A firm that builds exhibits to order needs a walk-in mockup of an inflatable lunar shelter standing on its legged cargo lander, with a working robot crane over a glove-box bay. Its customer will show it outdoors at fairs and on quays, and move it by lorry from one show to the next. A small crew sets it up on uneven paving.

The shelter must look inflated all day, in sun and in cold. The crane picks up a sample carrier from the ground and sets it down where someone standing inside can handle it through the gloves. Visitors stand close by, so the crane may move only while an operator asks for it. A power cut must not drop the load, and a stop must be within reach inside and outside. The staff aboard need a way in that leaves the visitors' view of the lander undisturbed.

| Target | Value |
|---|---|
| Quantity | 1 a year |
| Ground covered | at most 6.5 × 6.0 m |
| Height | at most 5.2 m |
| Mass | at most 1,000 kg |
| Longest rigid piece in transport | 2.7 m |
| People aboard | 2, with 1,000 N anywhere on the floor |
| Samples lifted, without carrier | 18 kg |
| Ground to glove box | within 90 s |
| Load where the carrier is set down | 200 N |
| Height difference between feet | up to 20 mm |
| Clear way in | 650 mm; first step at most 350 mm up |
| Guard at the way in | 1.0 m high, 300 N push |
| Wind while on show | 14 m/s |
| Air temperature | -10 to 35 °C |
| Supply | 230 V, 16 A IEC 60309 inlet, 240 W |
| Protection | IP44 |

**Design reasoning**

## What loads the lander

Two people and about 850 kg of structure put (850 + 200) × 9.81 / 3 = 3.4 kN on each of three feet when spread evenly. At 14 m/s the wind presses with 122 Pa on roughly 13 m², or 1.6 kN. The crane carries 18 kg of samples plus about 2 kg of carrier and grab, so 196 N hangs on the line. With one lander a year, every piece must come from stock, sheet or a program, with at most a simple form to shape it over.

## Layout: what was weighed

| Choice | Taken | Rejected, and why |
|---|---|---|
| Feet | three | Four rock on uneven paving until all are adjusted |
| Stage and deck frame | six bolted sectors, 2.09 m wide | One weldment is 3.96 m across its flats; the limit is 2.7 m |
| Inflated wall | air cushions on a tube frame | A room at 3 mbar loads the hatch with 200 N, leaks at every opening and sags in a power cut |
| Way in | from below, through the stage | A 45° stair to the 2,245 mm deck reaches 4.2 m from the centre; with the feet opposite, that is over 7 m |
| Hoist | in the boom's head | At the root it needs a sheave at the tip and a line along the boom |
| Lead across the slew | slip ring | Twisting a lead 162° over some 110 mm is about 1,500°/m |

## Six sectors on three legs

The stage is a hexagon 3,080 mm across flats. Each sector is a TIG-welded 6061 frame. All six are welded clamped as a ring, then each seam is drilled through both neighbours for five M10 bolts in crush sleeves.

A leg is two 6 mm plates on 40 mm bars and rails, 52 mm thick. On a floor without friction, the foot load turns the leg about its hinge with some 3.2 kN m. Two short struts hold this at a lever of 0.27 m, so each takes about 6 kN. An 8 mm lock pin would load the 2 mm barrel wall with 6,000 / (2 × 2 × 8) = 188 MPa in bearing, close to the yield of 6063-T6 and too little margin under two people. So the lock pins are 12 mm thick: 6,000 / (2 × 2 × 12) = 125 MPa in the wall, and 27 in the pin in double shear. With both people and the wind on one side, a foot carries about 5.2 kN; two thirds of the mats' friction of 0.6 then still keeps each strut near 6 kN.

The struts also level the lander. Right-hand and left-hand M12 rod ends change a length by 3.5 mm a turn. Lowering a foot by 20 mm takes about 9.5 mm in the long strut and 4.5 mm in the short ones.

## A wall that stays plump

A sealed cushion would gain about 36 mbar from 10 K of sun (1,013 × 10 / 283), against the 3 mbar that shapes the cloth. So a pressure switch runs a blower between 2 and 3 mbar, and relief valves open at 4. Five tube frames, and the core at the front, carry the roof whether there is air or not.

## Getting aboard

Fixed rungs end inside the stage. A lower ladder section slides down 840 mm, which puts its first rung 285 mm above the ground and the others 280 mm apart. Felt pads brake it and an index plunger locks it up. Two guards stand beside the hatch, with 660 mm between their posts at the ladder. The open hatch screens the side opposite the ladder, and a rail joins the guards above it.

## Landing a carrier between the gloves

The crane stands at the bay's left corner. At 45° luff and 72° slew the line hangs 1,965 mm in front of the lander's centre. The 250 mm carrier then stands wholly on the shelf, which runs from 1,807 to 2,105 mm.

| Axis | Needs | Has |
|---|---|---|
| Slew | 2.4 N m on a 1° slope (196 N × 0.70 m × sin 1°), about 3 to start in 1 s | 20 N m: 1.3 × 40 at about 0.4 efficiency |
| Luff | 134 N m of load (196 × 0.68) and about 20 of boom | 4,500 N × 50.4 mm = 227 N m level, 205 at 45°; rated 200 |
| Hoist | 196 N × 29.5 mm = 5.8 N m in the second layer | 7.5 N m limit; brake 20 N m |

Worm and lead screw lock themselves; the hoist has a spring brake. The slew spindle, 25 mm outside and 16 inside, has a section modulus of 1,277 mm³. At about 160 N m it sees 125 MPa, and 190 when a snagged line brings 240 N m; 42CrMo4 yields at 650. Its two 6005 bearings stand 65 mm apart and then take 3.7 kN each, against a static rating of 6.5 kN. Stops limit the boom to 74° on the right, because it would meet the roof's edge at 80°.

## Pieces, materials and processes

| Family | Material | Process and what it asks |
|---|---|---|
| Frames, core, ladder, guards | 6061-T6 tube | sawn, TIG-welded, powder coated; 110 MPa allowed beside welds |
| Skins, leg plates, bay | 5052-H32 sheet | laser; folds at a radius of one thickness |
| Nozzles | 5052-H32, 2 mm | spun, so round and open |
| Clevises, slew housing | 6061-T6 | milled from bar |
| Drum, lid, plugs | 6061-T6 | turned; drum and lid in two chuckings |
| Spindle | 42CrMo4 | turned, zinc plated with journals masked |
| Struts, wall and roof frames | 6063-T6 tube | sawn; wall hoops rolled |
| Deck, hatch, shelf, airlock | plywood | routed or laser cut, varnished or painted |
| Carrier, grab, lamp and blind brackets | PA12 | powder printed, no tooling |
| Wall and roof cloth | coated polyester | cut and seamed; wall covers shaped |

Motors with drivers and encoders, actuator, worm set, slip ring, hinges, gas spring, glove sleeves, cameras, lamps, blower, foam pads and dummy solar panels are bought.

## Power, stops and leads

A 230 V inlet with a 30 mA breaker feeds a 24 V supply in a sealed box. The hoist never runs together with the other two drives, so the drives peak at 120 W. With blower 40, lamps 20 and cameras 6, the total is 186 W. Brake coil, pendant, board and the supply's own losses bring this to about 220 W at the mains. Three stop buttons open two relays in series, and the same circuit holds the hoist brake open. The pendant has hold-to-run keys. The core's leads run under the joists and part at a bar of M12 sockets, so the core lifts off for transport. Two hoses feed the cushions.

## Building and servicing it

1. Bolt the sectors on trestles; fit ladder, belly, nozzles with their rim pads, control box and blower.
2. Fit skins, edge pads and flared base, pin on legs, feet and struts, then level.
3. Lay the deck, hinge the hatch, bolt down the core and line the bay.
4. Fit guards, the rail that joins them and the shelf, lay out the cushions, stand the wall frames on their skirt, buckle the cushions up, then fit the roof and pad its hub.
5. Mount the crane, plug it in, and fit the lamps.

In the slew housing the wheel goes in before the worm. The left lamp comes off before the slip ring, and the slip ring before the crane.

## Check against the brief

| Target | Verdict |
|---|---|
| Quantity | Met: no piece made for it is moulded or die-cast |
| Ground, height | Met: 5.85 × 5.24 m; 4.70 m at the roof, 4.74 with the boom raised |
| Mass | Met on estimate: budget 740 kg, the pieces add up to about 850; to be weighed |
| Longest piece | Met: long strut, 2.39 m over its eyes |
| Floor load | To be tested: 1,000 N on the hatch's 0.84 m span gives about 14 MPa in a 400 mm strip of 15 mm plywood; it will feel springy |
| 18 kg samples | Met by calculation for the drives, in both line layers and at both ends of luff; cord, printed grab and carrier to be load-tested |
| 90 s | Met: hoist 34, slew 10, luff 11, lower 10, about 65 s |
| Shelf, 200 N | Met: at the outer edge 200 × 306 / 46 = 1.3 kN, and one hinge holds 2 |
| 20 mm between feet | Met: the rod ends' threads let a long strut change by 18 mm either way where it needs 9.5, and a short one by 16 where it needs 4.5 |
| Way in | Met: 760 mm clear through the stage, 1,126 − 450 = 676 between two nozzle bells on the way there, padding included, and 700 − 40 = 660 between the guard posts beside the ladder. Bells of 710 mm would leave 416, and posts as close to the centre as the other two 540. First rung 285 mm up |
| Guard | Missed: the ladder side is open, and the open hatch gives way. A self-closing gate must shut the ladder side; its hinge, its spring and its stop on the far post have to be worked out. The hatch must latch open, as its spring (11 N m) and hinges (8 N m) give way to 19 / 0.885 = 21 N at its top. The latch has to hold 300 × 0.885 = 266 N m, and how it reaches the hatch's sloping edge from the guards has to be worked out. Height met elsewhere: 1,105 mm on the two guards, and 1,135 on the rail that joins them above the hatch, which alone stands 885 high. Push on the posts to be tested: if one takes it all, its foot sees at most 300 × 1,110 × 1.41 / 7,292 = 64 MPa with walls of 5 mm, against 110 beside a weld; walls of 2 mm would see 128 |
| Wind | To be tested: mats at a friction of 0.6 hold 5.0 kN against 1.6, and the empty lander's weight holds 8.3 × 1.45 = 12 kN m against about 1.6 × 2.8 = 4.5 of tipping |
| Temperature | To be tested |
| Supply | Not shown: about 220 W at the mains is an estimate, only 8% under 240; to be measured with hoist, blower and lamps running. If it is over, the controller must hold the blower off during a lift |
| IP44 | To be tested as a whole: inlet, blower and pressure switch IP44, drives IP65. The stage is open below, so its skins alone wouldn't protect unrated air parts |

Other compromises remain. The feet aren't anchored to the ground, so the lander comes down when more than 14 m/s is forecast. Headroom under the padded roof hub is 1,867 mm. Staff must duck under a stage edge 1.08 m above the ground and pass between nozzle bells 676 mm apart. So foam covers the hub, the nozzle rims and the stage's lower edge on the three faces without a leg. The strut barrels need a load test before anyone climbs aboard.

The model that follows doesn't have the gate and the hatch's latch yet, and isn't released without them.

design.py (build123d, millimetres) builds the pieces and their assembly, and ends with product, the parts list, where each made piece names the folder of its shop programs. Its other words: bodies: what moves as one, the first standing still; joins: how the copies of a body hold; joints: a tree, each at 0 in the pose drawn; after: joints that move first; holds_by: the pair that keeps a setting, or hand, or load; stops: copies that meet at the end of a range; loops: pins that close a linkage; couples: gears, screws, belts and cables; springs: their two ends; cables: drawn only; order: each copy with the way it comes from, and how far; show: about six seconds of the product at work; comes_out: pulls right out; carries: the load of its use; yearly: how many are made in a year; spec: the ratings, loads, sizes and flows of such a product; turn: leaves its place by turning; drives: what moves each axis; tools: tool points with their payload; unit: two parts of one bought reducer or screw. Part 1 of 6:

FILE: design.py
"""Mockup: an inflatable lunar shelter on a three-legged cargo lander, with a robot crane over its glove-box bay."""

from collections import defaultdict
from functools import cache
from itertools import pairwise
from math import acos, asin, atan2, cos, degrees, hypot, pi, radians, sin, tan

from build123d import *


# ---- Stock sections: width, height, wall ----
RAIL = (50, 50, 4)
FLAT_RAIL = (50, 30, 4)
POST = (40, 40, 3)
SILL = (60, 40, 3)
HEAD_RAIL = (40, 80, 4)
JOIST = (40, 80, 2.5)
WIDE_JOIST = (60, 80, 2.5)
CORE = (40, 40, 2)
CRANE_POST = (40, 40, 5)
HOOP = (30, 30, 2)
TIE = (20, 20, 1.5)
BOOM = (50, 40, 3)
SKIN, CLOTH, PAD = 2, 1, 10
CLEAR = {3: 3.4, 4: 4.5, 5: 5.5, 6: 6.6, 8: 9, 10: 11}
PILOT, ACCESS = 3.8, 12  # for tapping screws of 4.8, and to pass a screw's head through a tube's near wall
SEAT_FIT = 0.02  # bearing seats are N7
LEAD_IN, SINK_M4 = 0.8, 9.2
RIVET_NUTS = {5: (7, 11, 5.5), 6: (9, 13, 7), 8: (11, 16, 9)}  # hole, length and length of thread

# ---- Descent stage: six faces, legs on every second one ----
FACES, LEG_FACES, NOZZLE_FACES = range(0, 360, 60), (0, 120, 240), (60, 180, 300)
STAGE_FLAT, STAGE_BOTTOM, STAGE_TOP = 1540, 1090, 1660
FRAME_FLAT = STAGE_FLAT - SKIN
LOWER_Z, UPPER_Z = STAGE_BOTTOM + RAIL[1] / 2, STAGE_TOP - FLAT_RAIL[1] / 2
RAIL_Y = FRAME_FLAT - RAIL[0] / 2
POST_FOOT, POST_TOP = STAGE_BOTTOM + RAIL[1], STAGE_TOP - FLAT_RAIL[1]
CORNER_POST_R, CORNER_BOLTS, CRUSH_SLEEVE = 1730, (1225, 1545), (16, 2.5)
BEAM_X, BEAM_END, BRACE_RUN = 205, 480, 430
BEAM_ROOT = FRAME_FLAT - RAIL[0]
PANEL_SEAM, PANEL_SCREWS = 540, (443, 590, 806)
NOTCH_X, NOTCH_DEPTH = 380, 28
RAIL_HOLES, RAIL_HOLE_D, SILL_END_HOLE, SILL_SLOT, SILL_SLOT_X = (170, 230, 310, 370), 8, 715, (90, 10), 55
WINDOW_X, WINDOW_Z, WINDOW_R = 165, 1490, 50
PLATE_X, PLATE_Z, PLATE_SCREWS, PLATE_HOLES, PLATE_HOLE_D = 230, (1475, 1629), (1500, 1605), (1555, 1590), 12
PLATE_Y = BEAM_ROOT + FLAT_RAIL[1] + PAD
SOLAR, SOLAR_Z, CELL, CELL_PITCH, SOLAR_SCREWS = (1036, 276, 3), 1320, 123, 126, (511, 131)
JUNCTION, JUNCTION_X = (56, 340, 45), -512
STAGE_CAMERA, CAMERA_SCREWS = (-770, 1242), (21, 20)
SERVICE_X, INLET_Z, STOP_Z, PANEL_STUD = 750, 1300, 1530, (660, 1170)
INLET, INLET_SCREWS, INLET_DROP = (110, 200, 85), (40, 110), 50  # the box; its inlet and outlet lie below its middle
PENDANT, HOLSTER_AT, HOLSTER_H, HOLSTER_WALL, PENDANT_SOCKET = (70, 240, 55), (615, 1290), 110, 4, (615, 1220)
NOZZLE_PLATE, NOZZLE_PLATE_T, CREW_WAY, PLATE_BOLTS = 830, 4, 760, (560, 780)
BELLY_END, BELLY_T, BELLY_SCREWS, WING_END, WING_SCREWS = 1436, 1, (880, 1380), 1530, (450, 780)
BELLY_FLANGE, BELLY_FLANGE_SPAN, BELLY_GAP = 25, (1000, 1680), 1
NOZZLE_R, NOZZLE_H, NOZZLE_WALL, NOZZLE_PCD = 650, 450, 2, 200
NOZZLE_BELL = ((130, 0), (178, 205), (212, NOZZLE_H))  # radius and depth of throat, waist and exit
NOZZLE_BEND, NOZZLE_HOLE = 12, 40
RIM_PAD, EDGE_PAD, EDGE_PAD_X, HUB_PAD = (201, 225, 434, 460), (21, 27, 12), 860, 15  # the rim pad's radii and depths; the edge pad's width, height and thickness

# ---- Flared base and deck ----
FACET_X, SILL_Y, SILL_TOP, FLARE = 735, 1532, 1700, 450
HEAD_Y, HEAD_Z = SILL_Y + FLARE, SILL_TOP + FLARE
JOIST_Z, JOIST_TOP = HEAD_Z + JOIST[1] / 2, HEAD_Z + JOIST[1]
RIB_X, RIB_LENGTH = FACET_X - POST[0] / 2, hypot(FLARE, FLARE)
FACET_SCREWS, FLANGE_SCREWS, FACET_FLANGE, FACET_NOTCH = (50, 255, 465), (170, 520), 34, (85, 465)
CORNER_Y = 2088
BAND_H, BAND_T, BAND_POCKET, BAND_RIB = 100, 8, 3, 5
LONG_BAND_BOLTS, SHORT_BAND_BOLT = (435, 570), 195
HATCH_FLAT, JOIST_START, JOIST_BOLTS = 440, 455, (700, 1300, 1800)
DECK_T, DECK_SCREWS, DECK_SINK, DECK_HOLE, DECK_HOLE_D = 15, (900, 1680), 13.6, (500, 1500), 70
DECK_TOP = JOIST_TOP + DECK_T
BAND_Z = DECK_TOP - BAND_H / 2

# ---- Way in: ladder, hatch and guard rails, all ----
LADDER_FACE, STILE_X, RUNG_PITCH, TOP_RUNG = 120, 190, 280, 1950
RUNGS, LADDER_DROP = [TOP_RUNG - k * RUNG_PITCH for k in range(4)], 3 * RUNG_PITCH
CHANNEL, CHANNEL_L, STOP_BOLT_HEAD = (40, 30, 4), 200, 13
PLUNGER_THREAD, PLUNGER_BODY, PLUNGER_PIN, PLUNGER_STROKE, PLUNGER_Z = (10, 1, 6), 16, 6, 7, 1190  # the thread's size, pitch and length
SLIDE_X, SLIDE_Y = STILE_X - (CORE[0] - HOOP[0]) / 2, BEAM_END - CORE[0] - CHANNEL[0] / 2
FELT, FELT_SQUEEZE, FELT_Z = (70, 28, 3), 0.5, 1245
CHANNEL_X = SLIDE_X + HOOP[0] / 2 + FELT[2] - FELT_SQUEEZE + CHANNEL[2]
HATCH_FACE, HATCH_HINGE_X, HATCH_OPEN = LADDER_FACE + 180, 150, 90
GAS_SPRING, GAS_STROKE, GAS_EYE, GAS_NECKS, GAS_PIN = (6, 15), 150, (16, 9.5), (20, 28), (8, 10)  # rod and tube; the eyes' outside and width
BRACKET_PIN, GAS_FOOT_DROP, GAS_REACH = 35, 55, 300
RAILING_R, RAILING_H, RAILING_FOOT, RAILING_SCREW, RAILING_WING = 580, 1120, (70, 120), 45, 320
LADDER_POST_R, BRIDGE_AT = 700, 270  # the posts beside the ladder stand further out, 660 apart
RAILING_Z = (DECK_TOP + RAILING_H / 2, DECK_TOP + RAILING_H - HOOP[1])

# ---- Legs, feet and struts ----
HINGE_Y, HINGE_Z, LEG_ANGLE = 1560, 1050, 39
MAT, MAT_T, MAT_Y = 600, 10, 2905
FOOT_HEEL, FOOT_TIP, FOOT_X, FOOT_T, FOOT_FLOOR, FOOT_RIM, FOOT_RIB = 2740, 3215, 320, 20, 15, 20, 3010
FOOT_EYE = (-76, 3084)
CLEVIS, CLEVIS_PIN, CLEVIS_GAP, CLEVIS_EAR, CLEVIS_R, CLEVIS_SCREW, PIN = (90, 36, 10), 30, 17, 13, 12, 34, 12
ANKLE_Z = MAT_T + FOOT_FLOOR + CLEVIS_PIN
LEG_SPAN = (HINGE_Z - ANKLE_Z) / sin(radians(LEG_ANGLE))
ANKLE_Y = HINGE_Y + LEG_SPAN * cos(radians(LEG_ANGLE))
LEG_ROOT, LEG_TOE, ROOT_X, TOE_X, LEG_PLATE, LEG_BAR = 35, 1530, 405, 112, 6, 40
LUG_T, LUG_R, LUG_FOOT, LUG_HOLE, LUG_SCREW, LUG_THREAD = 16, 16, 34, 12.2, 9, 17
LEG_TAPER = (ROOT_X - TOE_X) / (LEG_TOE - LEG_ROOT)
CROSS_AT, CROSS_W, CROSS_BOLT_AT = 810, 50, 845
SIDE_BOLTS = [135 + 189 * k for k in range(8)]
ROOT_BOLTS, CROSS_BOLTS, TOE_BOLTS = (-370, -83, 83, 370), (-158, -79, 0, 79, 158), (-80, -28, 28, 80)
LEG_SLOT = (80, 318, 80, 120)
SIDE_LATTICE = (((328, 168), (100, 168), (272, 412)), ((283, 435), (52, 435), (227, 720)), ((198, 872), (24, 872), (152, 1095)), ((146, 1140), (22, 1140), (116, 1292)))
MIDDLE_LATTICE = ((160, 215, 380), (452, 205, 735), (878, 143, 1093), (1150, 100, 1292))  # apex, half width, base
PLACARD, PLACARD_AT, PLACARD_SCREWS = (186, 165), 1400, (85, 74)
STRUT_X, SHORT_TOP_Z = 115, 1590
LONG_TOP_Y, LONG_FOOT_Y = 1915, 3070
SHORT_ROD, SHORT_BARREL, LONG_ROD, LONG_BARREL = (35, 3), (40, 2), (45, 3), (50, 2)
ROD_END_LENGTH, PLUG_SEAT, PLUG_RIM, PLUG_LENGTH, THIN_NUT = 85, 40, 6, 30, 6
HAND_WHEEL, HAND_WHEEL_T = 84, 12
BARREL_START = PLUG_SEAT + THIN_NUT + HAND_WHEEL_T
SHORT_STEP, SHORT_ROD_START, SHORT_BOLT = 840, 640, 750
LOCK_PIN, LOCK_PIN_HEAD, BAIL_WIRE, BAIL_REACH = (12, 50), (18, 7), 2, 45
BLIND_PLUG, BLIND_THREAD, DRAIN_D = 50, 35, 6
LONG_STEPS, LONG_SPLIT, LONG_BOLTS = (320, 1445), 650, (550, 750)  # the two rods butt inside the barrel

# ---- Core, gold front and bay ----
TOP = 4130
FRONT_Y, FRONT_X = 1805, 1040
FOIL_SEAMS, FOIL_SEAM = range(100, FRONT_X, 200), (1, 0.3)
CORE_X, BAY_Y, REAR_Y = 930, 1580, 720
FRONT_POST_Y, FRONT_POST_X = FRONT_Y - CORE[0] / 2, FRONT_X - CORE[0] / 2
SILL_Z, CRANE_GAP_X = 3190, -785
CORE_BOLT_Y = 1651
BAY_WALL_Y, LINER_TOP, LINER_DEPTHS, BAY_MIDDLE = BAY_Y + CORE[0] / 2, 3955, (160, 170), -460
LINER_X = (-CORE_X - CORE[0] / 2 - SKIN, -CORE[0] / 2)
BAY_WINDOW, BAY_FRAME, BAY_WINDOW_Z, BAY_FRAME_T, PANE_T, PANE_SCREWS = (355, 185), (440, 265), 3790, 15, 4, (196, 112)
PORT_X, PORT_Z, PORT_D, PORT_BORE, PORT_FLANGE, PORT_T, PORT_SPIGOT, PORT_PCD = 226, 3553, 125, 116, 158, 14, 20, 140
# Sections of a sleeve: aside, out, down, radius, tilt and swing. The hand lies on the bay's floor behind the shelf
SLEEVE_ROWS = ((0, 24, 0, PORT_D / 2 + 2, 0, 0), (0, 58, 6, 66, 20, 0), (0, 92, 30, 64, 46, 0), (0, 116, 76, 62, 72, 0), (0, 125, 138, 59, 86, 0), (0, 128, 198, 54, 90, 0), (7, 127, 252, 46, 90, 16),
               (36, 124, 296, 41, 90, 48), (86, 120, 314, 42, 90, 82), (142, 116, 315, 43, 90, 90), (200, 112, 322, 30, 90, 90))
THUMB, THUMB_ROOT = (30, 70), (80, -314, 135)
LAMP, LAMP_Z, LAMP_SEAT, LAMP_SCREW, LAMP_ROLL, LAMP_DIP = (92, 56, 24), 3868, 24, 42, 38, 25
BLIND_X, BLIND_Y, BLIND_Z, BLIND_D = (-760, -170), 1700, 4005, 66
VENT = (-809, 3824)
GROMMETS, GROMMET_Z, GROMMET_HOLE = (-875, -829, -70), 4030, 25
BAY_CAMERA, ROOF_CAMERA = (110, 3650), (-553, TOP + 12)
SHELF, SHELF_X, SHELF_HINGES, KNUCKLE = (990, 300, 12), -495, (-885, -495, -105), 6
SHELF_TOP = SILL_Z + SKIN
SHELF_AXIS = (-FRONT_Y + KNUCKLE, SHELF_TOP + KNUCKLE)
HINGE_LEAF, HINGE_SCREW_X = (90, 36, 3), (-30, 0, 30)
HINGE_SCREWS = (16, 27)  # from the axis, on the fixed and the moving leaf
HEEL = (40, 30, 3)
STRIP = (40, 40, 2)
WALL_T, DOORWAY = 6, (640, 1400, 150)

# ---- Fabric ring and roof ----
RING_R, RING_BOTTOM, GORE, BULGE, HEM = 1992, DECK_TOP + 1, 30, 42, 15
TIER = (TOP - RING_BOTTOM) / 2
GORES = range(45, 330, GORE)
SKIN_R, SKIRT = RING_R - CLOTH, (1958, 1996)
HOOP_R = SKIN_R - CLOTH - HOOP[0] / 2
HOOP_Z = (RING_BOTTOM + HOOP[1] / 2, RING_BOTTOM + TIER, TOP - HOOP[1] / 2)
HOOP_SCREW_ANGLE, WALL_POST_R, WALL_SCREW = 7, HOOP_R - 1, 300
VALVE_HOLE, VALVE_GORES = 26, {"Relief valve": GORES[0], "Fill valve": GORES[-1]}
VALVE_Z = [RING_BOTTOM + (tier + 0.5) * TIER for tier in (0, 1)]
WEBBING, HOOP_LOOPS, RAFTER_LOOPS = 25, (-GORE / 4, GORE / 4), (700, 1500)
ROOF_SLOPE, ROOF_EDGE, ROOF_R = 15, TOP + HOOP[1], RING_R + 2 * CLOTH
ROOF_APEX = ROOF_EDGE + ROOF_R * tan(radians(ROOF_SLOPE))
SEAMS, CLEAT, CLEAT_L, FOOT_L = range(0, 360, GORE), (30, 50, 4), 50, 80
FOOT_R, FRONT_FOOT_R = HOOP_R - HOOP[0] / 2, FRONT_Y - CLEAT[0] - 3
HUB_D, HUB_T, HUB_Z, HUB_SCREWS, TIE_START, CROWN_Z, KING_POST = 260, 6, TOP + 3, (70, 110), 50, 4604, (60, 3)
CRANE_GAP_Y, FLAP_BOTTOM = 1660, TOP - CORE[0] - 2 * SKIN

# ---- Crane ----
SLEW_AXIS, SLEW_POSE, SLEW_RANGE = (-955, -1800), 13, (-92, 74)  # from stop to stop; the boom would meet the roof's edge at 80
SLEW_MARGIN, STOP_POST, STOP_POST_AT, DOG_D = 2, (16, 17), (-38, -58), 13  # the controller halts so many degrees short of a stop
SLEW_SENSOR, SENSOR_X, SENSOR_TOP, SENSOR_SCREWS = (18, 18, 35), 37, 90, (5, 65)
SEAT_Z, SEAT_T = 3975, 15
HOUSING, HOUSING_H, HOUSING_FRONT, HOUSING_SCREW, GEAR_ROOM = 96, 81, 68, 34, 66
WORM_Y, WORM_Z, WORM_RATIO, WORM_D, WHEEL_D = -41, 51, 40, 21.5, 59.5
SLEW_BEARING, SMALL_BEARING, WORM_BEARING = (25, 47, 12), (12, 28, 8), (12, 32, 10)  # 6005, 6001 and 6201
LOWER_SEAT, UPPER_SEAT, WORM_SEAT, CABLE_WAY = 6, 71, 30, 38
WORM_BORE, WORM_FLOAT, DOWEL, DOWEL_X = 29, 0.2, (6, 16), 34
HOUSING_THREADS, STOP_THREAD = {8: 18, 5: 9.5, 4: 10, 3: 9}, 12  # depth by size
LID_T, LID_PCD, SEAL = 8, 82, (30, 42, 5)
SPINDLE_FLANGE, SPINDLE_BORE, SPINDLE_PCD, SPINDLE_PILOT, SHOULDER_R = 60, 16, 46, 24, 0.6  # an M12 plug passes the bore
KEY, KEY_Z, KEY_SEAT, KEY_WAY = (8, 5, 25), 34.5, 9.4, 14.5  # DIN 6885-3; its middle, and the radii of its two floors
SLIP_RING, SLIP_RING_PLAY, SLIP_FLANGE, SLIP_SCREW, SLIP_NECK = (22, 36), 0.2, (56, 14, 3), 22, (16, 14, -27)  # the neck's diameter, reach and height
SLIP_TURN = -25  # the slip ring's plug lies between the liner's side and a screw of the housing
SLIP_ROTOR, DRIVING_PIN, DRIVING_PIN_Z = (12, 16), (3, 10.5), 3  # the pin's diameter and reach
SPINDLE_FOOT, PIN_NOTCH, SEAT_DRAIN = 1, (3.2, 4.6), (5.5, 16)  # the notch's width and depth, and the drain's diameter and distance from the axis
GROMMET_SHANK, GROMMET_SQUEEZE = 10, 1.2  # the spindle's grommet is squeezed so far a side, in the bore and in the table
TABLE_D, TABLE_Z, PILOT_H = 156, 100, 4
TABLE_TOP = SEAT_Z + TABLE_Z + PAD
MOTOR_FLANGE, MOTOR_PCD, MOTOR_D, MOTOR_FLANGE_T = 62, 52, 42, 5
MOTOR_PLAY = 0.06  # of a motor's pilot in its seat
SLEW_MOTOR_L, SLEW_CUP = 92, (70, 100)
CHEEK_T, CHEEK_GAP, CHEEK_FOOT, EYE_W, THRUST_WASHER = 10, 60, (-15, 52), 54, (13, 24, 2.5)  # an eye and two washers leave 1 for weld and paint
LUFF_PIN, PUSH_PIN, LIFT_PIN, LUFF_RANGE = (20, 72), (35, 22), (330, -40), 45  # forward and up; the last on the boom
PUSH_LENGTH = hypot(LUFF_PIN[0] + LIFT_PIN[0] - PUSH_PIN[0], LUFF_PIN[1] + LIFT_PIN[1] - PUSH_PIN[1])
PUSH_ANGLE = degrees(atan2(LUFF_PIN[1] + LIFT_PIN[1] - PUSH_PIN[1], LUFF_PIN[0] + LIFT_PIN[0] - PUSH_PIN[0]))
PUSH_TUBE, PUSH_ROD, PUSH_TUBE_END, LUG_GAP, BOOM_LUG_T = 30, 20, 280, 24, 8
BOOM_ENDS, BOOM_SLEEVE, HEAD_BOLTS, HEAD_T = (-22, 605), 16, (545, 585), 6
DRUM_AXIS, DRUM_D, DRUM_FLANGE, DRUM_W, DRUM_RIM, LINE_D, DEAD_TURNS = (655, -35), 50, 72, 48, 3, 3, 3
HOIST_MOTOR, HOIST_PCD, HOIST_CAP, CAP_PCD = (70, 76), 58, (70, 26), 62
DRUM_HUB, DRUM_HUB_PCD, HOIST_KEY, HOIST_KEY_Z, HOIST_KEY_SEAT, HOIST_KEY_WAY = (45, 33), 28, (4, 4, 20), -18, 3.5, 7.8  # the key to DIN 6885-1
GUARD_AXIS, GUARD_D, GUARD_RIM, GUARD_W, GUARD_BOLTS, GUARD_HOLES = (716, 30), 112, 18, 30, ((626, 22), (648, 22)), (-25, -65)
DUCT, DUCT_SPAN, TIES = (12, 26, 1.5), (60, 495), (80, 180, 280, 380, 470)
SWITCH_SCREWS, HOIST_SHAFT, WHEEL_SCREW_Z, CUP_SCREW = (560, 574), 12, 30, 14
CARRIER_D, CARRIER_H, CARRIER_WALL, CARRIER_WINDOW, CARRIER_JAMB, CARRIER_LIFT = 250, 190, 8, (92, 128), (5, 30), 1
KNOB_STEM, KNOB_HEAD, KNOB_Z, KNOB_TOP, GRAB_PLAY = 24, 40, 40, (16, 62), 1  # the grab can sink by its play, which frees the hooks
GRAB, GRAB_H, KNOT_Z, CARRIER_TURN = (78, 46), 130, 115.5, 28
LATCH_W, LATCH_FOOT, LATCH_TOP, LATCH_TURNS = 20, 26, 118, {"right latch": -45, "left latch": 135}
LATCH_PIVOT, LATCH_PIN, LATCH_OPEN, HOOK, LATCH_SPRING, SPRING_Z = (15, 78), (5, 45), 14, (13, KNOB_Z), (10, 0.9, 48), 100  # the spring's outside, wire and fitted length
LATCH_SPRING_FREE = 62
LINE_X = DRUM_AXIS[0] + (DRUM_D + LINE_D) / 2
LINE_Z, DRUM_ROOM = -46, 76  # the line falls straight off the drum, and touches nothing else at any luff; the room round the drum
ANCHOR_Z, ANCHOR_D, KNOT_ROOM, DRUM_HUB_THREAD = -15.5, 4, (9, 20), 12
SPACER_D, SPIGOT, SPACER_THREAD = 12, (8, 5), 14
SPACERS = [(612, -50), (700, -38)]
LOOP, LOOP_X, LOOP_Z = (88, 60, 4), 652, -103  # of the limit switch; it is 10 wider inside than the drum's barrel
LIFT = TABLE_TOP + LUFF_PIN[1] + LOOP_Z - (CARRIER_LIFT + CARRIER_H + GRAB_H)

# ---- Electrics and air, all ----
BOX, BOX_Y, BOX_WALL, BOX_FLOOR, BOX_SCREW = (470, 300, 130), 790, 4, 8, 110
BOARD, BOARD_T, BOARD_HOLES, BOARD_PROPS, BOARD_AT, STANDOFF = (190, 100), 1.6, (90, 45), ((-35, -27), (30, -27), (0, 45)), (115, 45), 10
TERMINAL_PITCH, TERMINAL_Y, TERMINAL_MOUTH, SUPPLY_TERMINAL = 5.08, -40, 10, (-85, 12)
TERMINALS = {"stop": (-79, 2), "cabin": (-65.5, 2), "slew": (-47, 4), "boom": (-21, 5), "pendant": (12.5, 7), "lamps": (38.5, 2), "cameras": (52, 2), "blower": (65.5, 2), "pressure": (79, 2)}  # middle and poles
SUPPLY, SUPPLY_AT = (199, 98, 38), (-110, 60)
SHUNT, SHUNT_AT, SHUNT_LUG = (94, 41, 35), (-55, -30), 54
MAINS_BLOCK, MAINS_AT, GLAND_Z = (60, 50, 36), (-165, -50), 60
GLANDS = dict(zip(("earth", "mains", *TERMINALS), range(-200, 201, 40)))
TRUNK_R, TRUNK_Z, LANE, SADDLES, RISER_SADDLES = 1120, HEAD_Z - 8, 10, (210, 240, 270, 300), (-865, -115)
CORE_LEADS = ("boom", "slew", "left lamp", "roof camera", "cabin", "right lamp", "bay camera")
SOCKET_BAR, SOCKET_BAR_Z, SOCKET_PITCH, CABIN_STOP_Z, CABIN_STOP_SCREW = (240, 40, 6), DECK_TOP + 450, 30, 3500, 42
SOCKET, SOCKET_FLOOR, SOCKET_HOLE, SOCKET_FLANGE, LEAD_PLUG, DRIVE_LEAD = (12, 10), 2, 16.2, 4, (14.5, 42), 8  # M12 x 1, keyed, to IEC 61076-2
TRAY, BLOWER_AT, SENSOR_AT, HOSE_TAILS, TAIL_Y, TAIL_Z = (470, 260, 4), (-40, 0), (130, 0), (-30, 30), 115, 35

T30, C30 = tan(radians(30)), cos(radians(30))
UP, DOWN, RIGHT, LEFT, OUT, IN = (0, 0, 1), (0, 0, -1), (1, 0, 0), (-1, 0, 0), (0, -1, 0), (0, 1, 0)
ON_FLOOR = (Align.CENTER, Align.CENTER, Align.MIN)
BOTH = (-1, 1)


def at(origin, z=UP, x=None):
    """A place with its z and x axes given."""
    return (Plane(origin, z_dir=z) if x is None else Plane(origin, x_dir=x, z_dir=z)).location


def turned(angle):
    return Rot(0, 0, angle)


def polar(r, angle):
    """A point in plan, at an angle from the front."""
    return r * sin(radians(angle)), -r * cos(radians(angle))


def in_plan(angle, x, y):
    """A point of the face at that angle, in plan."""
    return tuple((turned(angle) * Pos(x, y)).position)[:2]


def circle_of(pcd, count, first=0):
    return [(pcd / 2 * cos(radians(first + 360 * k / count)), pcd / 2 * sin(radians(first + 360 * k / count))) for k in range(count)]


def corners(x, y):
    return [(i * x, j * y) for i in BOTH for j in BOTH]


def drill(point, way, d, depth):
    """A hole in the part under construction, from a point on the face that looks along way."""
    with Locations(at(point, way)):
        Cylinder(d / 2, depth, align=(Align.CENTER, Align.CENTER, Align.MAX), mode=Mode.SUBTRACT)


def boss(point, way, d, height):
    with Locations(at(point, way)):
        Cylinder(d / 2, height, align=ON_FLOOR)


def pierce(points, d):
    """Round holes in the sketch under construction."""
    with Locations(*points):
        Circle(d / 2, mode=Mode.SUBTRACT)


def outline(points, radius=0):
    """A face through the points, with rounded corners."""
    with BuildSketch() as sketch:
        Polygon(*points, align=None)
        if radius:
            fillet(sketch.vertices(), radius)
    face = sketch.sketch.face()
    return face if face.normal_at().Z > 0 else -face


def hull(circles):
    """The outline round circles, each (centre, radius), counterclockwise."""
    rounds = [(Vector(c), r) for c, r in circles]
    with BuildSketch() as sketch:
        with BuildLine():
            lines = []
            for (a, ra), (b, rb) in pairwise(rounds + rounds[:1]):
                way = (b - a).normalized().rotate(Axis.Z, -degrees(acos((ra - rb) / (b - a).length)))
                lines.append(Line(a + way * ra, b + way * rb))
            for first, second in pairwise(lines + lines[:1]):
                if (first @ 1 - second @ 0).length > 0.01:
                    TangentArc(first @ 1, second @ 0, tangent=first % 1)
        make_face()
    return sketch.sketch


def plate(points, thickness, holes=(), radius=0):
    """A flat piece through the points, with holes given as (centres, diameter)."""
    with BuildPart() as part:
        with BuildSketch():
            add(outline(points, radius))
            for centres, d in holes:
                pierce(centres, d)
        extrude(amount=thickness)
    return part.part


def span(x0, x1, y0, y1):
    return [(x0, y0), (x1, y0), (x1, y1), (x0, y1)]


def bar(stock, x0, x1, mitres=(0, 0), bevels=(0, 0), holes=()):
    """A length of stock along x: (width, height, wall) or, round, (diameter, wall). Holes are (point, way, diameter, depth)."""
    with BuildPart() as part:
        with BuildSketch(Plane.YZ.offset(x0 - 60)):
            if len(stock) == 2:
                Circle(stock[0] / 2)
                Circle(stock[0] / 2 - stock[1], mode=Mode.SUBTRACT)
            else:
                Rectangle(stock[0], stock[1])
                if stock[2]:
                    Rectangle(stock[0] - 2 * stock[2], stock[1] - 2 * stock[2], mode=Mode.SUBTRACT)
        extrude(amount=x1 - x0 + 120)
        for x, mitre, bevel, keep in zip((x0, x1), mitres, bevels, (Keep.TOP, Keep.BOTTOM)):
            split(bisect_by=Plane((x, 0, 0), z_dir=(1, -tan(radians(mitre)), -tan(radians(bevel)))), keep=keep)
        for hole in holes:
            drill(*hole)
    return part.part


def in_wall(stock, way, d, xs, across=0, through=False):
    """Holes along a bar, in the wall that looks along way, or through both walls."""
    size = stock[0] if way[1] or len(stock) == 2 else stock[1]
    return [((x, way[1] * size / 2 + (0 if way[1] else across), way[2] * size / 2 + (across if way[1] else 0)), way, d, size if through else stock[-1]) for x in xs]


def for_screws(stock, d, xs):
    """Holes in a tube's lower wall, where the screws bear, with access holes over them."""
    return in_wall(stock, UP, ACCESS, xs) + in_wall(stock, DOWN, d, xs)


def mirrored(xs):
    return [side * x for x in xs for side in BOTH]


def lathe(profile):
    """A solid of revolution about z through (radius, z) points."""
    with BuildPart() as part:
        with BuildSketch(Plane.XZ):
            add(outline(profile))
        revolve(axis=Axis.Z)
    return part.part


def folded(points, thickness):
    """The section of a sheet whose middle runs through the points, with inner radii of one thickness."""
    with BuildSketch() as sketch:
        with BuildLine():
            FilletPolyline(*points, radius=1.5 * thickness)
        trace(line_width=thickness)
    return sketch.sketch


def angle_bar(stock, x0, x1, holes=()):
    """A length of angle along x, with its legs along +y and +z."""
    width, height, wall = stock
    with BuildPart() as part:
        with BuildSketch(Plane.YZ.offset(x0)):
            Polygon((0, 0), (width, 0), (width, wall), (wall, wall), (wall, height), (0, height), align=None)
        extrude(amount=x1 - x0)
        for x, y in holes:
            drill((x, y, wall), UP, CLEAR[5], wall)
    return part.part


def lead_in(point, way, d, size=LEAD_IN):
    """A chamfer at the mouth of a bore in the part under construction."""
    with Locations(at(point, way)):
        Cone(d / 2, d / 2 + size, size, align=(Align.CENTER, Align.CENTER, Align.MAX), mode=Mode.SUBTRACT)


def sockets(places):
    """The threaded shells of M12 sockets on the part under construction; each is (point, way)."""
    for point, way in places:
        boss(point, way, *SOCKET)
        drill(Vector(point) + Vector(way) * SOCKET[1], way, 8.5, SOCKET[1] - SOCKET_FLOOR)


# ================= Sector frame =================
HEAD_HALF = (CORNER_Y - HEAD_Y * C30) * 2
CORNER_HALF = HEAD_Y / 2 - HEAD_HALF * C30
HALF_MITRE = tan(radians(15))
HEAD_RAIL_Y = HEAD_Y - HEAD_RAIL[0] / 2
EDGE_SCREWS = [(y - JOIST[0] / 4) / C30 for y in (REAR_Y, CORE_BOLT_Y)]
HOOP_SCREW = polar(HOOP_R, HOOP_SCREW_ANGLE)
DECK_SCREW_X = 17
BOX_SCREWS = [BOX_Y + side * BOX_SCREW for side in BOTH]
RAILING_SCREWS = [r + side * RAILING_SCREW for r in (RAILING_R, LADDER_POST_R) for side in BOTH]
# Screws hold in the tubes by rivet nuts. For each row: thread, stock, wall, stations and offset across the wall.
NUT_ROWS = {
    "Lower rail": [(8, RAIL, OUT, mirrored(PANEL_SCREWS), 0)],
    "Upper rail": [(8, FLAT_RAIL, OUT, mirrored(PANEL_SCREWS), 0)],
    "Face post": [(8, FLAT_RAIL, UP, PLATE_SCREWS, 0)],
    "Floor beam": [(8, RAIL, DOWN, PLATE_BOLTS, 0), (6, RAIL, UP, BOX_SCREWS, 0)],
    "Base rib": [(5, POST, UP, FACET_SCREWS, 0)],
    "Head rail": [(8, HEAD_RAIL, OUT, mirrored(LONG_BAND_BOLTS), 0), (6, HEAD_RAIL, UP, mirrored(HOOP_SCREW[:1]), HOOP_SCREW[1] + HEAD_RAIL_Y)],
    "Corner rail": [(8, HEAD_RAIL, OUT, [SHORT_BAND_BOLT], 0)],
    "Edge joist": [(6, JOIST, UP, EDGE_SCREWS + RAILING_SCREWS, 0)],
    "Middle joist": [(6, WIDE_JOIST, UP, DECK_SCREWS, side * DECK_SCREW_X) for side in BOTH],
    "Bay sill": [(5, CORE, UP, [x + step for x in SHELF_HINGES for step in HINGE_SCREW_X], SHELF_AXIS[0] + HINGE_SCREWS[0] + FRONT_POST_Y)],
}


def nut_row(size, stock, way, xs, across):
    return in_wall(stock, way, RIVET_NUTS[size][0], xs, across)


def nut_holes(piece):
    return [hole for row in NUT_ROWS[piece] for hole in nut_row(*row)]


def rail_holes(stock, more=()):
    """The row of holes that shows in the panels' notches."""
    return in_wall(stock, OUT, RAIL_HOLE_D, mirrored([*RAIL_HOLES, *more]))


def make_lower_rail():
    return bar(RAIL, -RAIL_Y * T30, RAIL_Y * T30, (30, -30), holes=nut_holes("Lower rail") + rail_holes(RAIL) + in_wall(RAIL, DOWN, PILOT, mirrored(WING_SCREWS)))


def make_upper_rail():
    return bar(FLAT_RAIL, -RAIL_Y * T30, RAIL_Y * T30, (30, -30), holes=nut_holes("Upper rail") + rail_holes(FLAT_RAIL))


def make_corner_post():
    return bar(POST, POST_FOOT, POST_TOP, holes=in_wall(POST, UP, CRUSH_SLEEVE[0], CORNER_BOLTS, through=True))


def make_crush_sleeve():
    """It lies through a post, joist or leg rail and takes the pull of a bolt; between sectors its bare ends carry the earth"""
    return bar(CRUSH_SLEEVE, -POST[0] / 2, POST[0] / 2)


def make_face_post():
    return bar(FLAT_RAIL, POST_FOOT, POST_TOP, holes=nut_holes("Face post"))


def make_floor_beam():
    return bar(RAIL, BEAM_END, BEAM_ROOT, holes=nut_holes("Floor beam") + in_wall(RAIL, DOWN, PILOT, BELLY_SCREWS))


def make_brace():
    return bar(POST, 0, hypot(BRACE_RUN, BRACE_RUN), bevels=(-45, 45))


def make_sill():
    with BuildPart() as part:
        add(bar(SILL, -FACET_X, FACET_X, holes=rail_holes(SILL, [SILL_END_HOLE])))
        with BuildSketch(Plane.XZ.offset(SILL[0] / 2)):
            with Locations(*[(x, 0) for x in mirrored([SILL_SLOT_X])]):
                SlotOverall(*SILL_SLOT)
        extrude(amount=-SILL[2], mode=Mode.SUBTRACT)
    return part.part


def rib(holes=()):
    return bar(POST, -POST[1] / 2, RIB_LENGTH - POST[1] / 2, bevels=(45, 45), holes=holes)


def make_base_rib():
    return rib(nut_holes("Base rib") + in_wall(POST, OUT, CLEAR[5], FLANGE_SCREWS, through=True))


def make_leg_rib():
    """Ties the head rail down to a face post, beside the long strut's thrust."""
    return rib()


def make_head_rail():
    half = HEAD_HALF - HEAD_RAIL[0] / 2 * HALF_MITRE
    return bar(HEAD_RAIL, -half, half, (15, -15), holes=nut_holes("Head rail"))


def make_corner_rail():
    return bar(HEAD_RAIL, 0, CORNER_HALF - HEAD_RAIL[0] / 2 * HALF_MITRE, (0, -15), holes=nut_holes("Corner rail"))


def make_edge_joist():
    return bar(JOIST, JOIST_START, CORNER_Y - HEAD_RAIL[0], holes=in_wall(JOIST, OUT, CRUSH_SLEEVE[0], JOIST_BOLTS, through=True) + nut_holes("Edge joist"))


def make_middle_joist():
    return bar(WIDE_JOIST, HATCH_FLAT + JOIST[0] / 2, HEAD_Y - HEAD_RAIL[0], holes=nut_holes("Middle joist"))


def make_hatch_rail():
    """Each has the pilots for the gas spring's bracket, so that it fits every sector."""
    half = HATCH_FLAT * T30 - JOIST[0] / C30
    return bar(JOIST, -half, half, (30, -30), holes=[hole for x, _, z in bracket_screws(GAS_BRACKETS[0]) for hole in in_wall(JOIST, IN, PILOT, [x], z - JOIST_Z)])


def make_deck_post():
    return bar(POST, SILL_TOP, HEAD_Z)


def make_ladder_stile():
    return bar(CORE, STAGE_BOTTOM, HEAD_Z)


def make_ladder_rung():
    return bar(HOOP, CORE[0] / 2 - STILE_X, STILE_X - CORE[0] / 2)


def make_ladder_guide():
    """A channel between whose flanges a sliding stile runs with 1 mm a side; its back lies in z = 0."""
    width, height, thickness = CHANNEL
    with BuildPart() as part:
        with BuildSketch(Plane.YZ.offset(STAGE_BOTTOM)):
            add(outline(span(-width / 2, width / 2, 0, height)))
            add(outline(span(thickness - width / 2, width / 2 - thickness, thickness, height)), mode=Mode.SUBTRACT)
        extrude(amount=CHANNEL_L)
        drill((PLUNGER_Z, 0, 0), DOWN, PLUNGER_THREAD[0], thickness)
    return part.part


def clevis_screws(xs, y=0):
    return [(x + side * CLEVIS_SCREW, y) for x in xs for side in BOTH]


def make_hinge_pad():
    return plate(span(-NOTCH_X, NOTCH_X, -HINGE_Y - 20, -BELLY_END - 4), PAD, [(clevis_screws(mirrored([BEAM_X]), -HINGE_Y), 8)], 8)


def make_strut_pad():
    return plate(span(-60, 60, -40, 40), PAD, [(clevis_screws([0]), 8)], 8)


# ================= Stage =================
def nozzle_screws(angle):
    return [in_plan(angle, x, y - NOZZLE_R) for x, y in circle_of(NOZZLE_PCD, 6)]


def make_nozzle_plate():
    """Ties the floor beams together and carries the nozzles; the crew climbs through its middle, where it is notched for the sliding ladder"""
    with BuildPart() as part:
        with BuildSketch():
            RegularPolygon(NOZZLE_PLATE, 6, major_radius=False)
            Circle(CREW_WAY / 2, mode=Mode.SUBTRACT)
            add(turned(LADDER_FACE) * outline(span(-CHANNEL_X - 10, CHANNEL_X + 10, -SLIDE_Y - CHANNEL[0] / 2 - 5, 0), 10), mode=Mode.SUBTRACT)
            pierce([polar(NOZZLE_R - 40, a) for a in LEG_FACES], 280)
            pierce([in_plan(a, x, -y) for a in FACES for x in mirrored([BEAM_X]) for y in PLATE_BOLTS], CLEAR[8])
            pierce([point for a in NOZZLE_FACES for point in nozzle_screws(a)], CLEAR[8])
        extrude(amount=NOZZLE_PLATE_T)
    return part.part


def belly_screws():
    return [(x, -y) for x in mirrored([BEAM_X]) for y in BELLY_SCREWS] + [(x, -RAIL_Y) for x in mirrored(WING_SCREWS)]


def belly_flat():
    """The belly sheet between its bends; its wings pass the hinge pad and lie under the lower rail."""
    near, inset = NOZZLE_PLATE + 2, (BELLY_GAP + 2 * BELLY_T) / C30
    right = [(near * T30 - inset, -near), (WING_END * T30 - inset, -WING_END), (NOTCH_X + 2, -WING_END), (NOTCH_X + 2, -BELLY_END)]
    return plate(right + [(-x, y) for x, y in right[::-1]], BELLY_T, [(belly_screws(), CLEAR[5])], 10)


def make_belly_sheet():
    """Both its slanted edges are folded up"""
    bend = -BELLY_GAP - BELLY_T / 2
    with BuildPart() as part:
        with BuildSketch(turned(30) * Plane.XZ.offset(BELLY_FLANGE_SPAN[0]).location):
            add(folded([(bend - 10, BELLY_T / 2), (bend, BELLY_T / 2), (bend, BELLY_FLANGE)], BELLY_T))
        extrude(amount=BELLY_FLANGE_SPAN[1] - BELLY_FLANGE_SPAN[0])
        mirror(about=Plane.YZ)
        add(belly_flat())
    return part.part


@cache
def nozzle_line():
    """The inside of the bell, from the hole in its flange to the exit."""
    with BuildLine() as line:
        Line((NOZZLE_HOLE / 2, 0), NOZZLE_BELL[0])
        ThreePointArc(*NOZZLE_BELL)
        fillet(line.vertices().sort_by_distance(NOZZLE_BELL[0])[0], NOZZLE_BEND)
    return line.wire()


def make_nozzle():
    with BuildPart() as part:
        with BuildSketch(Plane.XZ):
            with BuildLine():
                add(nozzle_line())
                offset(amount=NOZZLE_WALL, side=Side.RIGHT)
            make_face()
        revolve(axis=Axis.Z)
        for x, y in circle_of(NOZZLE_PCD, 6):
            drill((x, y, 0), UP, CLEAR[8], NOZZLE_WALL)
    return part.part


def make_rim_pad():
    """Its slot is pushed over a nozzle's rim; with it the bell is 450 wide"""
    with BuildPart() as part:
        add(lathe(span(*RIM_PAD)))
        add(make_nozzle(), mode=Mode.SUBTRACT)
    return part.part


def make_edge_pad():
    """It covers the stage's lower edge on a face without a leg"""
    return angle_bar(EDGE_PAD, -EDGE_PAD_X, EDGE_PAD_X)


def panel_screws(xs):
    return [(x, z) for x in xs for z in (LOWER_Z, UPPER_Z)]


def solar_screws(middle=SOLAR_Z):
    return [(x * SOLAR_SCREWS[0], middle + z * SOLAR_SCREWS[1]) for x in (-1, 0, 1) for z in BOTH]


def make_centre_panel():
    with BuildPart() as part:
        with BuildSketch():
            add(outline(span(0.5 - PANEL_SEAM, PANEL_SEAM - 0.5, STAGE_BOTTOM, STAGE_TOP)))
            with Locations((0, STAGE_BOTTOM), (0, STAGE_TOP)):
                RectangleRounded(2 * NOTCH_X, 2 * NOTCH_DEPTH, 10, mode=Mode.SUBTRACT)
            with Locations((0, STAGE_TOP)):
                RectangleRounded(2 * WINDOW_X, 2 * (STAGE_TOP - WINDOW_Z), WINDOW_R, mode=Mode.SUBTRACT)
            pierce(panel_screws(mirrored(PANEL_SCREWS[:1])), CLEAR[8])
            pierce(solar_screws(), PILOT)
        extrude(amount=SKIN)
    return part.part


def side_panel(holes=()):
    return plate(span(PANEL_SEAM + 0.5, FRAME_FLAT * T30 - 0.2, STAGE_BOTTOM, STAGE_TOP), SKIN, [(panel_screws(PANEL_SCREWS[1:]), CLEAR[8]), *holes])


def make_side_panel():
    return side_panel()


def camera_screws(x=0, y=0):
    return [(x + side * CAMERA_SCREWS[0], y + CAMERA_SCREWS[1]) for side in BOTH]


def make_camera_panel():
    """The side panel at the front left; it hangs turned over."""
    return side_panel([(camera_screws(-STAGE_CAMERA[0], STAGE_CAMERA[1]), PILOT)])


def inlet_screws():
    return [(SERVICE_X + x, INLET_Z + z) for x, z in corners(*INLET_SCREWS)]


def holster_screws(x=0, y=0):
    return [(x + side * PENDANT[0] / 3, y + HOLSTER_H + 15) for side in BOTH]


def make_service_panel():
    """The rear side panel with the inlet box, the stop button (22.3 mm), the pendant's holster and socket, and an earth stud on a masked spot"""
    return side_panel([([(SERVICE_X, INLET_Z - INLET_DROP)], 25), (inlet_screws() + holster_screws(*HOLSTER_AT), PILOT), ([(SERVICE_X, STOP_Z)], 22.3), ([PENDANT_SOCKET], SOCKET_HOLE), ([PANEL_STUD], CLEAR[6])])


def make_strut_plate():
    holes = [([(x, z) for x in mirrored([BEAM_X]) for z in PLATE_SCREWS], CLEAR[8]), (clevis_screws(mirrored([STRUT_X]), SHORT_TOP_Z), 8), ([(0, z) for z in PLATE_HOLES], PLATE_HOLE_D)]
    return plate(span(-PLATE_X, PLATE_X, *PLATE_Z), PAD, holes, 6)


def make_solar_panel():
    with BuildPart() as part:
        with BuildSketch():
            RectangleRounded(*SOLAR[:2], 6)
            pierce(solar_screws(0), CLEAR[5])
        extrude(amount=SOLAR[2] - 1)
        with BuildSketch(Plane.XY.offset(SOLAR[2] - 1)) as cells:
            with GridLocations(CELL_PITCH, CELL_PITCH, 8, 2):
                Rectangle(CELL, CELL)
            chamfer(cells.vertices(), 11)
            with Locations(*[(0, z * CELL_PITCH / 2 + bus * CELL / 4) for z, bus in corners(1, 1)]):
                Rectangle(SOLAR[0], 2, mode=Mode.SUBTRACT)
            with GridLocations(CELL_PITCH, 0, 8, 1):
                Rectangle(CELL_PITCH - CELL, SOLAR[1], mode=Mode.SUBTRACT)
        extrude(amount=1)
    return part.part


def make_junction_cover():
    with BuildPart() as part:
        Box(*JUNCTION, align=ON_FLOOR)
        chamfer(part.edges().group_by(Axis.Z)[-1], 10)
        Box(JUNCTION[0] - 10, JUNCTION[1] - 30, JUNCTION[2] - 9, align=ON_FLOOR, mode=Mode.SUBTRACT)
        with Locations((JUNCTION[0] / 2, 0, 0)):
            Box(20, SOLAR[1] + 4, SOLAR[2] + 0.5, align=ON_FLOOR, mode=Mode.SUBTRACT)
    return part.part


def make_camera_mount():
    """A base with a hood, which holds a camera under it."""
    with BuildPart() as part:
        with BuildSketch():
            RectangleRounded(58, 62, 5)
        extrude(amount=6)
        with Locations((0, -4, 6)):
            Box(54, 5, 52, align=ON_FLOOR)
        with BuildSketch(Plane.YZ):
            Polygon((-1.5, 6), (-1.5, 22), (24, 6), align=None)
        extrude(amount=12, both=True)
        drill((0, -1.5, 36), IN, CLEAR[4], 5)
        for x, y in camera_screws():
            drill((x, y, 6), UP, CLEAR[5], 6)
    return part.part


def make_camera():
    """Its tapped top face lies in z = 0; it looks along -y."""
    with BuildPart() as part:
        Box(50, 36, 30, align=(Align.CENTER, Align.CENTER, Align.MAX))
        fillet(part.edges().filter_by(Axis.Y), 8)
        boss((0, -18, -15), OUT, 20, 6)
        drill((0, 0, 0), UP, 4, 8)
    return part.part


# ================= Flared base =================
def make_grey_facet(notch=False):
    with BuildPart() as part:
        with BuildSketch():
            add(outline(span(-FACET_X - 3, FACET_X + 3, 3, RIB_LENGTH - 4)))
            pierce([(x, s) for x in mirrored([RIB_X]) for s in FACET_SCREWS], CLEAR[5])
            if notch:
                add(outline(span(-FACET_NOTCH[0], FACET_NOTCH[0], FACET_NOTCH[1], RIB_LENGTH + 20), 5), mode=Mode.SUBTRACT)
        extrude(amount=SKIN)
    return part.part


def make_strut_facet():
    return make_grey_facet(notch=True)


# The black facet's folds lie along the ribs on both sides of a corner.
BLACK_FOOT, BLACK_HEAD = SILL_Y / 2 - FACET_X * C30, HEAD_Y / 2 - FACET_X * C30
BLACK_Y, BLACK_RUN = FACET_X / 2 + SILL_Y * C30, FLARE * C30
BLACK_H = hypot(BLACK_RUN, FLARE)

BLACK_FOLD = 180 - degrees(acos(FLARE / BLACK_H / 2))
BLACK_SETBACK = 2 * SKIN * tan(radians(BLACK_FOLD / 2))
BLACK_ALONG = Vector(BLACK_HEAD - BLACK_FOOT, BLACK_H).normalized()
BLACK_ACROSS = Vector(BLACK_ALONG.Y, -BLACK_ALONG.X)
BLACK_START = Vector(BLACK_FOOT, 0) - BLACK_ACROSS * BLACK_SETBACK
BLACK_FLANGE_SPAN = (40, RIB_LENGTH - 60)


def black_outline():
    """The flat of the black facet between its bends, right half."""
    return [BLACK_START + BLACK_ALONG * ((y - BLACK_START.Y) / BLACK_ALONG.Y) for y in (0, BLACK_H - 4)]


def make_black_facet():
    foot, head = black_outline()
    fold = radians(BLACK_FOLD)
    rise, normal = Vector(cos(fold), sin(fold)), Vector(sin(fold), -cos(fold))
    centre, leg = Vector(0, 2 * SKIN), FACET_FLANGE - BLACK_SETBACK
    edge = Plane(BLACK_START + BLACK_ALONG * BLACK_FLANGE_SPAN[1], x_dir=BLACK_ACROSS, z_dir=-BLACK_ALONG)
    with BuildPart() as part:
        with BuildSketch(edge):
            with BuildLine():
                inner, outer = (CenterArc(centre, r, -90, BLACK_FOLD) for r in (SKIN, 2 * SKIN))
                Line(inner @ 0, outer @ 0)
                Polyline(inner @ 1, inner @ 1 + rise * leg, outer @ 1 + rise * leg, outer @ 1)
            make_face()
        extrude(amount=BLACK_FLANGE_SPAN[1] - BLACK_FLANGE_SPAN[0])
        hole = Vector(BLACK_SETBACK, 0) + rise * (POST[0] / 2)
        for s in FLANGE_SCREWS:
            drill(edge.from_local_coords((hole.X, hole.Y, BLACK_FLANGE_SPAN[1] - s)), BLACK_ACROSS * normal.X + Vector(0, 0, normal.Y), PILOT, SKIN)
        mirror(about=Plane.YZ)
        extrude(outline([(-foot.X, foot.Y), (foot.X, foot.Y), (head.X, head.Y), (-head.X, head.Y)]), amount=SKIN)
    return part.part


def rim_band(half, triangles, bolts):
    """A bar with triangular pockets between thin ribs; the triangles of one half are given, and mirrored."""
    with BuildPart() as part:
        Box(2 * half, BAND_H, BAND_T, align=(Align.CENTER, Align.CENTER, Align.MAX))
        shapes = {tuple(sorted((side * x, y) for x, y in triangle)) for triangle in triangles for side in BOTH}
        for triangle in sorted(shapes):
            with BuildSketch() as pocket:
                add(outline(triangle))
                offset(amount=-BAND_RIB / 2)
                fillet(pocket.vertices(), 3.5)
            extrude(amount=-BAND_POCKET, mode=Mode.SUBTRACT)
        for x in mirrored(bolts):
            drill((x, JOIST_Z - BAND_Z, 0), UP, CLEAR[8], BAND_T)
    return part.part


def zigzag(xs, first):
    """Triangles between ribs that run up and down through xs."""
    edge = BAND_H / 2 - 4
    points = [(x, first * edge * (-1) ** k) for k, x in enumerate(xs)]
    return [points[k:k + 3] for k in range(len(points) - 2)]


def make_long_band():
    half, edge = HEAD_HALF - 1, BAND_H / 2 - 4
    end, knot, post = half - 4, half - 60, 400
    fan = [[(post, edge), (post, -edge), (knot, 0)], [(end, edge), (end, -edge), (knot, 0)], *([(post, s * edge), (end, s * edge), (knot, 0)] for s in BOTH)]
    return rim_band(half, zigzag((0, 0, 70, 125, 190, 245, post, post), 1) + fan, LONG_BAND_BOLTS)


def make_short_band():
    half = CORNER_HALF - 1
    return rim_band(half, zigzag((-100, 0, 100, SHORT_BAND_BOLT - 20, half - 4, half - 4), -1), [SHORT_BAND_BOLT])


def on_edge_joist(stations):
    return [(u / 2 - JOIST[0] / 2 * C30, -u * C30 - JOIST[0] / 4) for u in stations]


def deck_screws():
    """Where the right deck panel of a sector is screwed down."""
    return [*((DECK_SCREW_X, -y) for y in DECK_SCREWS), *on_edge_joist(EDGE_SCREWS), HOOP_SCREW]


def hatch_screws(reach, sides=BOTH):
    return [(side * HATCH_HINGE_X + step, -HATCH_FLAT - reach) for side in sides for step in HINGE_SCREW_X]


def deck_panel(side):
    """Each has the pilots for a hinge of the hatch and the holes for a guard post's foot, so that it fits every sector"""
    near, rim = HATCH_FLAT + 1, CORNER_Y - 1
    points = [(0.5, -near), (0.5, 1 - HEAD_Y), (HEAD_HALF - 0.3, 1 - HEAD_Y), (rim / 2 - 0.5, -rim * C30 - 0.3), (near * T30 - 0.6, -near)]
    with BuildPart() as part:
        with BuildSketch():
            add(outline([(side * x, y) for x, y in points]))
            pierce([(side * DECK_HOLE[0], -DECK_HOLE[1])], DECK_HOLE_D)
            pierce([(side * x, y) for x, y in deck_screws() + on_edge_joist(RAILING_SCREWS)], CLEAR[6])
            pierce(hatch_screws(HINGE_SCREWS[0], [side]), PILOT)
        extrude(amount=DECK_T)
        with Locations(*[(side * x, y, DECK_T) for x, y in deck_screws()[:-1]]):
            CounterSinkHole(CLEAR[6] / 2, DECK_SINK / 2, counter_sink_angle=90)
    return part.part


def make_left_deck_panel():
    return deck_panel(-1)


def make_right_deck_panel():
    return deck_panel(1)


def make_hatch():
    with BuildPart() as part:
        with BuildSketch():
            RegularPolygon(HATCH_FLAT - 1, 6, major_radius=False)
            pierce([(-150, 320), (150, 320)], 40)
            pierce(hatch_screws(-HINGE_SCREWS[1]), PILOT)
            pierce([(x, y) for x, y, _ in bracket_screws(GAS_BRACKETS[1])], CLEAR[5])
        extrude(amount=DECK_T)
    return part.part


# ================= Way in =================
# The ladder's lower section slides down, which brings the first rung to 285 above the ground; the rest follow at 280, up to the deck.
# While nobody is aboard it is pushed up into the stage, where an index plunger locks it.
STOP_BOLT_Z = STAGE_BOTTOM + CHANNEL_L + LADDER_DROP + STOP_BOLT_HEAD / 2


def make_sliding_stile():
    """The head of the bolt at its top lands on the guide."""
    return bar(HOOP, STAGE_BOTTOM, HEAD_Z, holes=in_wall(HOOP, UP, CLEAR[PLUNGER_PIN], [PLUNGER_Z], through=True) + in_wall(HOOP, UP, 8.2, [STOP_BOLT_Z], through=True))


def make_guide_pad():
    """The two press on the stiles with 100 N each, and hold the section's 22 N with about 50 wherever it is let go."""
    return plate(span(-FELT[0] / 2, FELT[0] / 2, -FELT[1] / 2, FELT[1] / 2), FELT[2], radius=3)


def make_index_plunger():
    """Its hexagon bears in z = 0."""
    d, _, length = PLUNGER_THREAD
    with BuildPart() as part:
        with BuildSketch():
            RegularPolygon(7, 6, major_radius=False)
        extrude(amount=5)
        boss((0, 0, -length), UP, d, length + PLUNGER_BODY)
        drill((0, 0, -length), DOWN, PLUNGER_PIN + 0.1, length + PLUNGER_STROKE)
        drill((0, 0, PLUNGER_BODY), UP, 4.1, PLUNGER_BODY)
    return part.part


def make_plunger_pin():
    """With its knob; it snaps into the stile when the ladder is pushed right up."""
    r, tip, top = PLUNGER_PIN / 2, -PLUNGER_THREAD[2] - PLUNGER_STROKE, PLUNGER_BODY
    return lathe([(0, tip), (r - 0.5, tip), (r, tip + 0.5), (r, 0), (2, 0), (2, top), (7, top), (7, top + 6), (12.5, top + 9), (12.5, top + 14), (0, top + 15)])


# The hatch's weight turns it with 26 N m when shut. A gas spring of 200 N gives 20 N m there and 11 upright, so that what is left stays within the
# 8 N m of its friction hinges until, near upright, the spring pushes it to the end of its stroke. It stands opposite the ladder and closes that side of the guard.
HATCH_AXIS = Vector(0, -HATCH_FLAT, DECK_TOP + KNUCKLE)
GAS_BRACKETS = (at((GAS_PIN[1] / 2, JOIST[0] / 2 - HATCH_FLAT, JOIST_TOP - GAS_FOOT_DROP), IN, UP), at((GAS_PIN[1] / 2, GAS_REACH - HATCH_FLAT, JOIST_TOP), DOWN, IN))
GAS_ENDS = [(place * Pos(0, -GAS_PIN[1] / 2, BRACKET_PIN)).position for place in GAS_BRACKETS]
GAS_SHUT, GAS_OPEN = ((HATCH_AXIS + (GAS_ENDS[1] - HATCH_AXIS).rotate(Axis.X, angle) - GAS_ENDS[0]).length for angle in (0, HATCH_OPEN))
GAS_GUIDE, GAS_PISTON = 12, 5
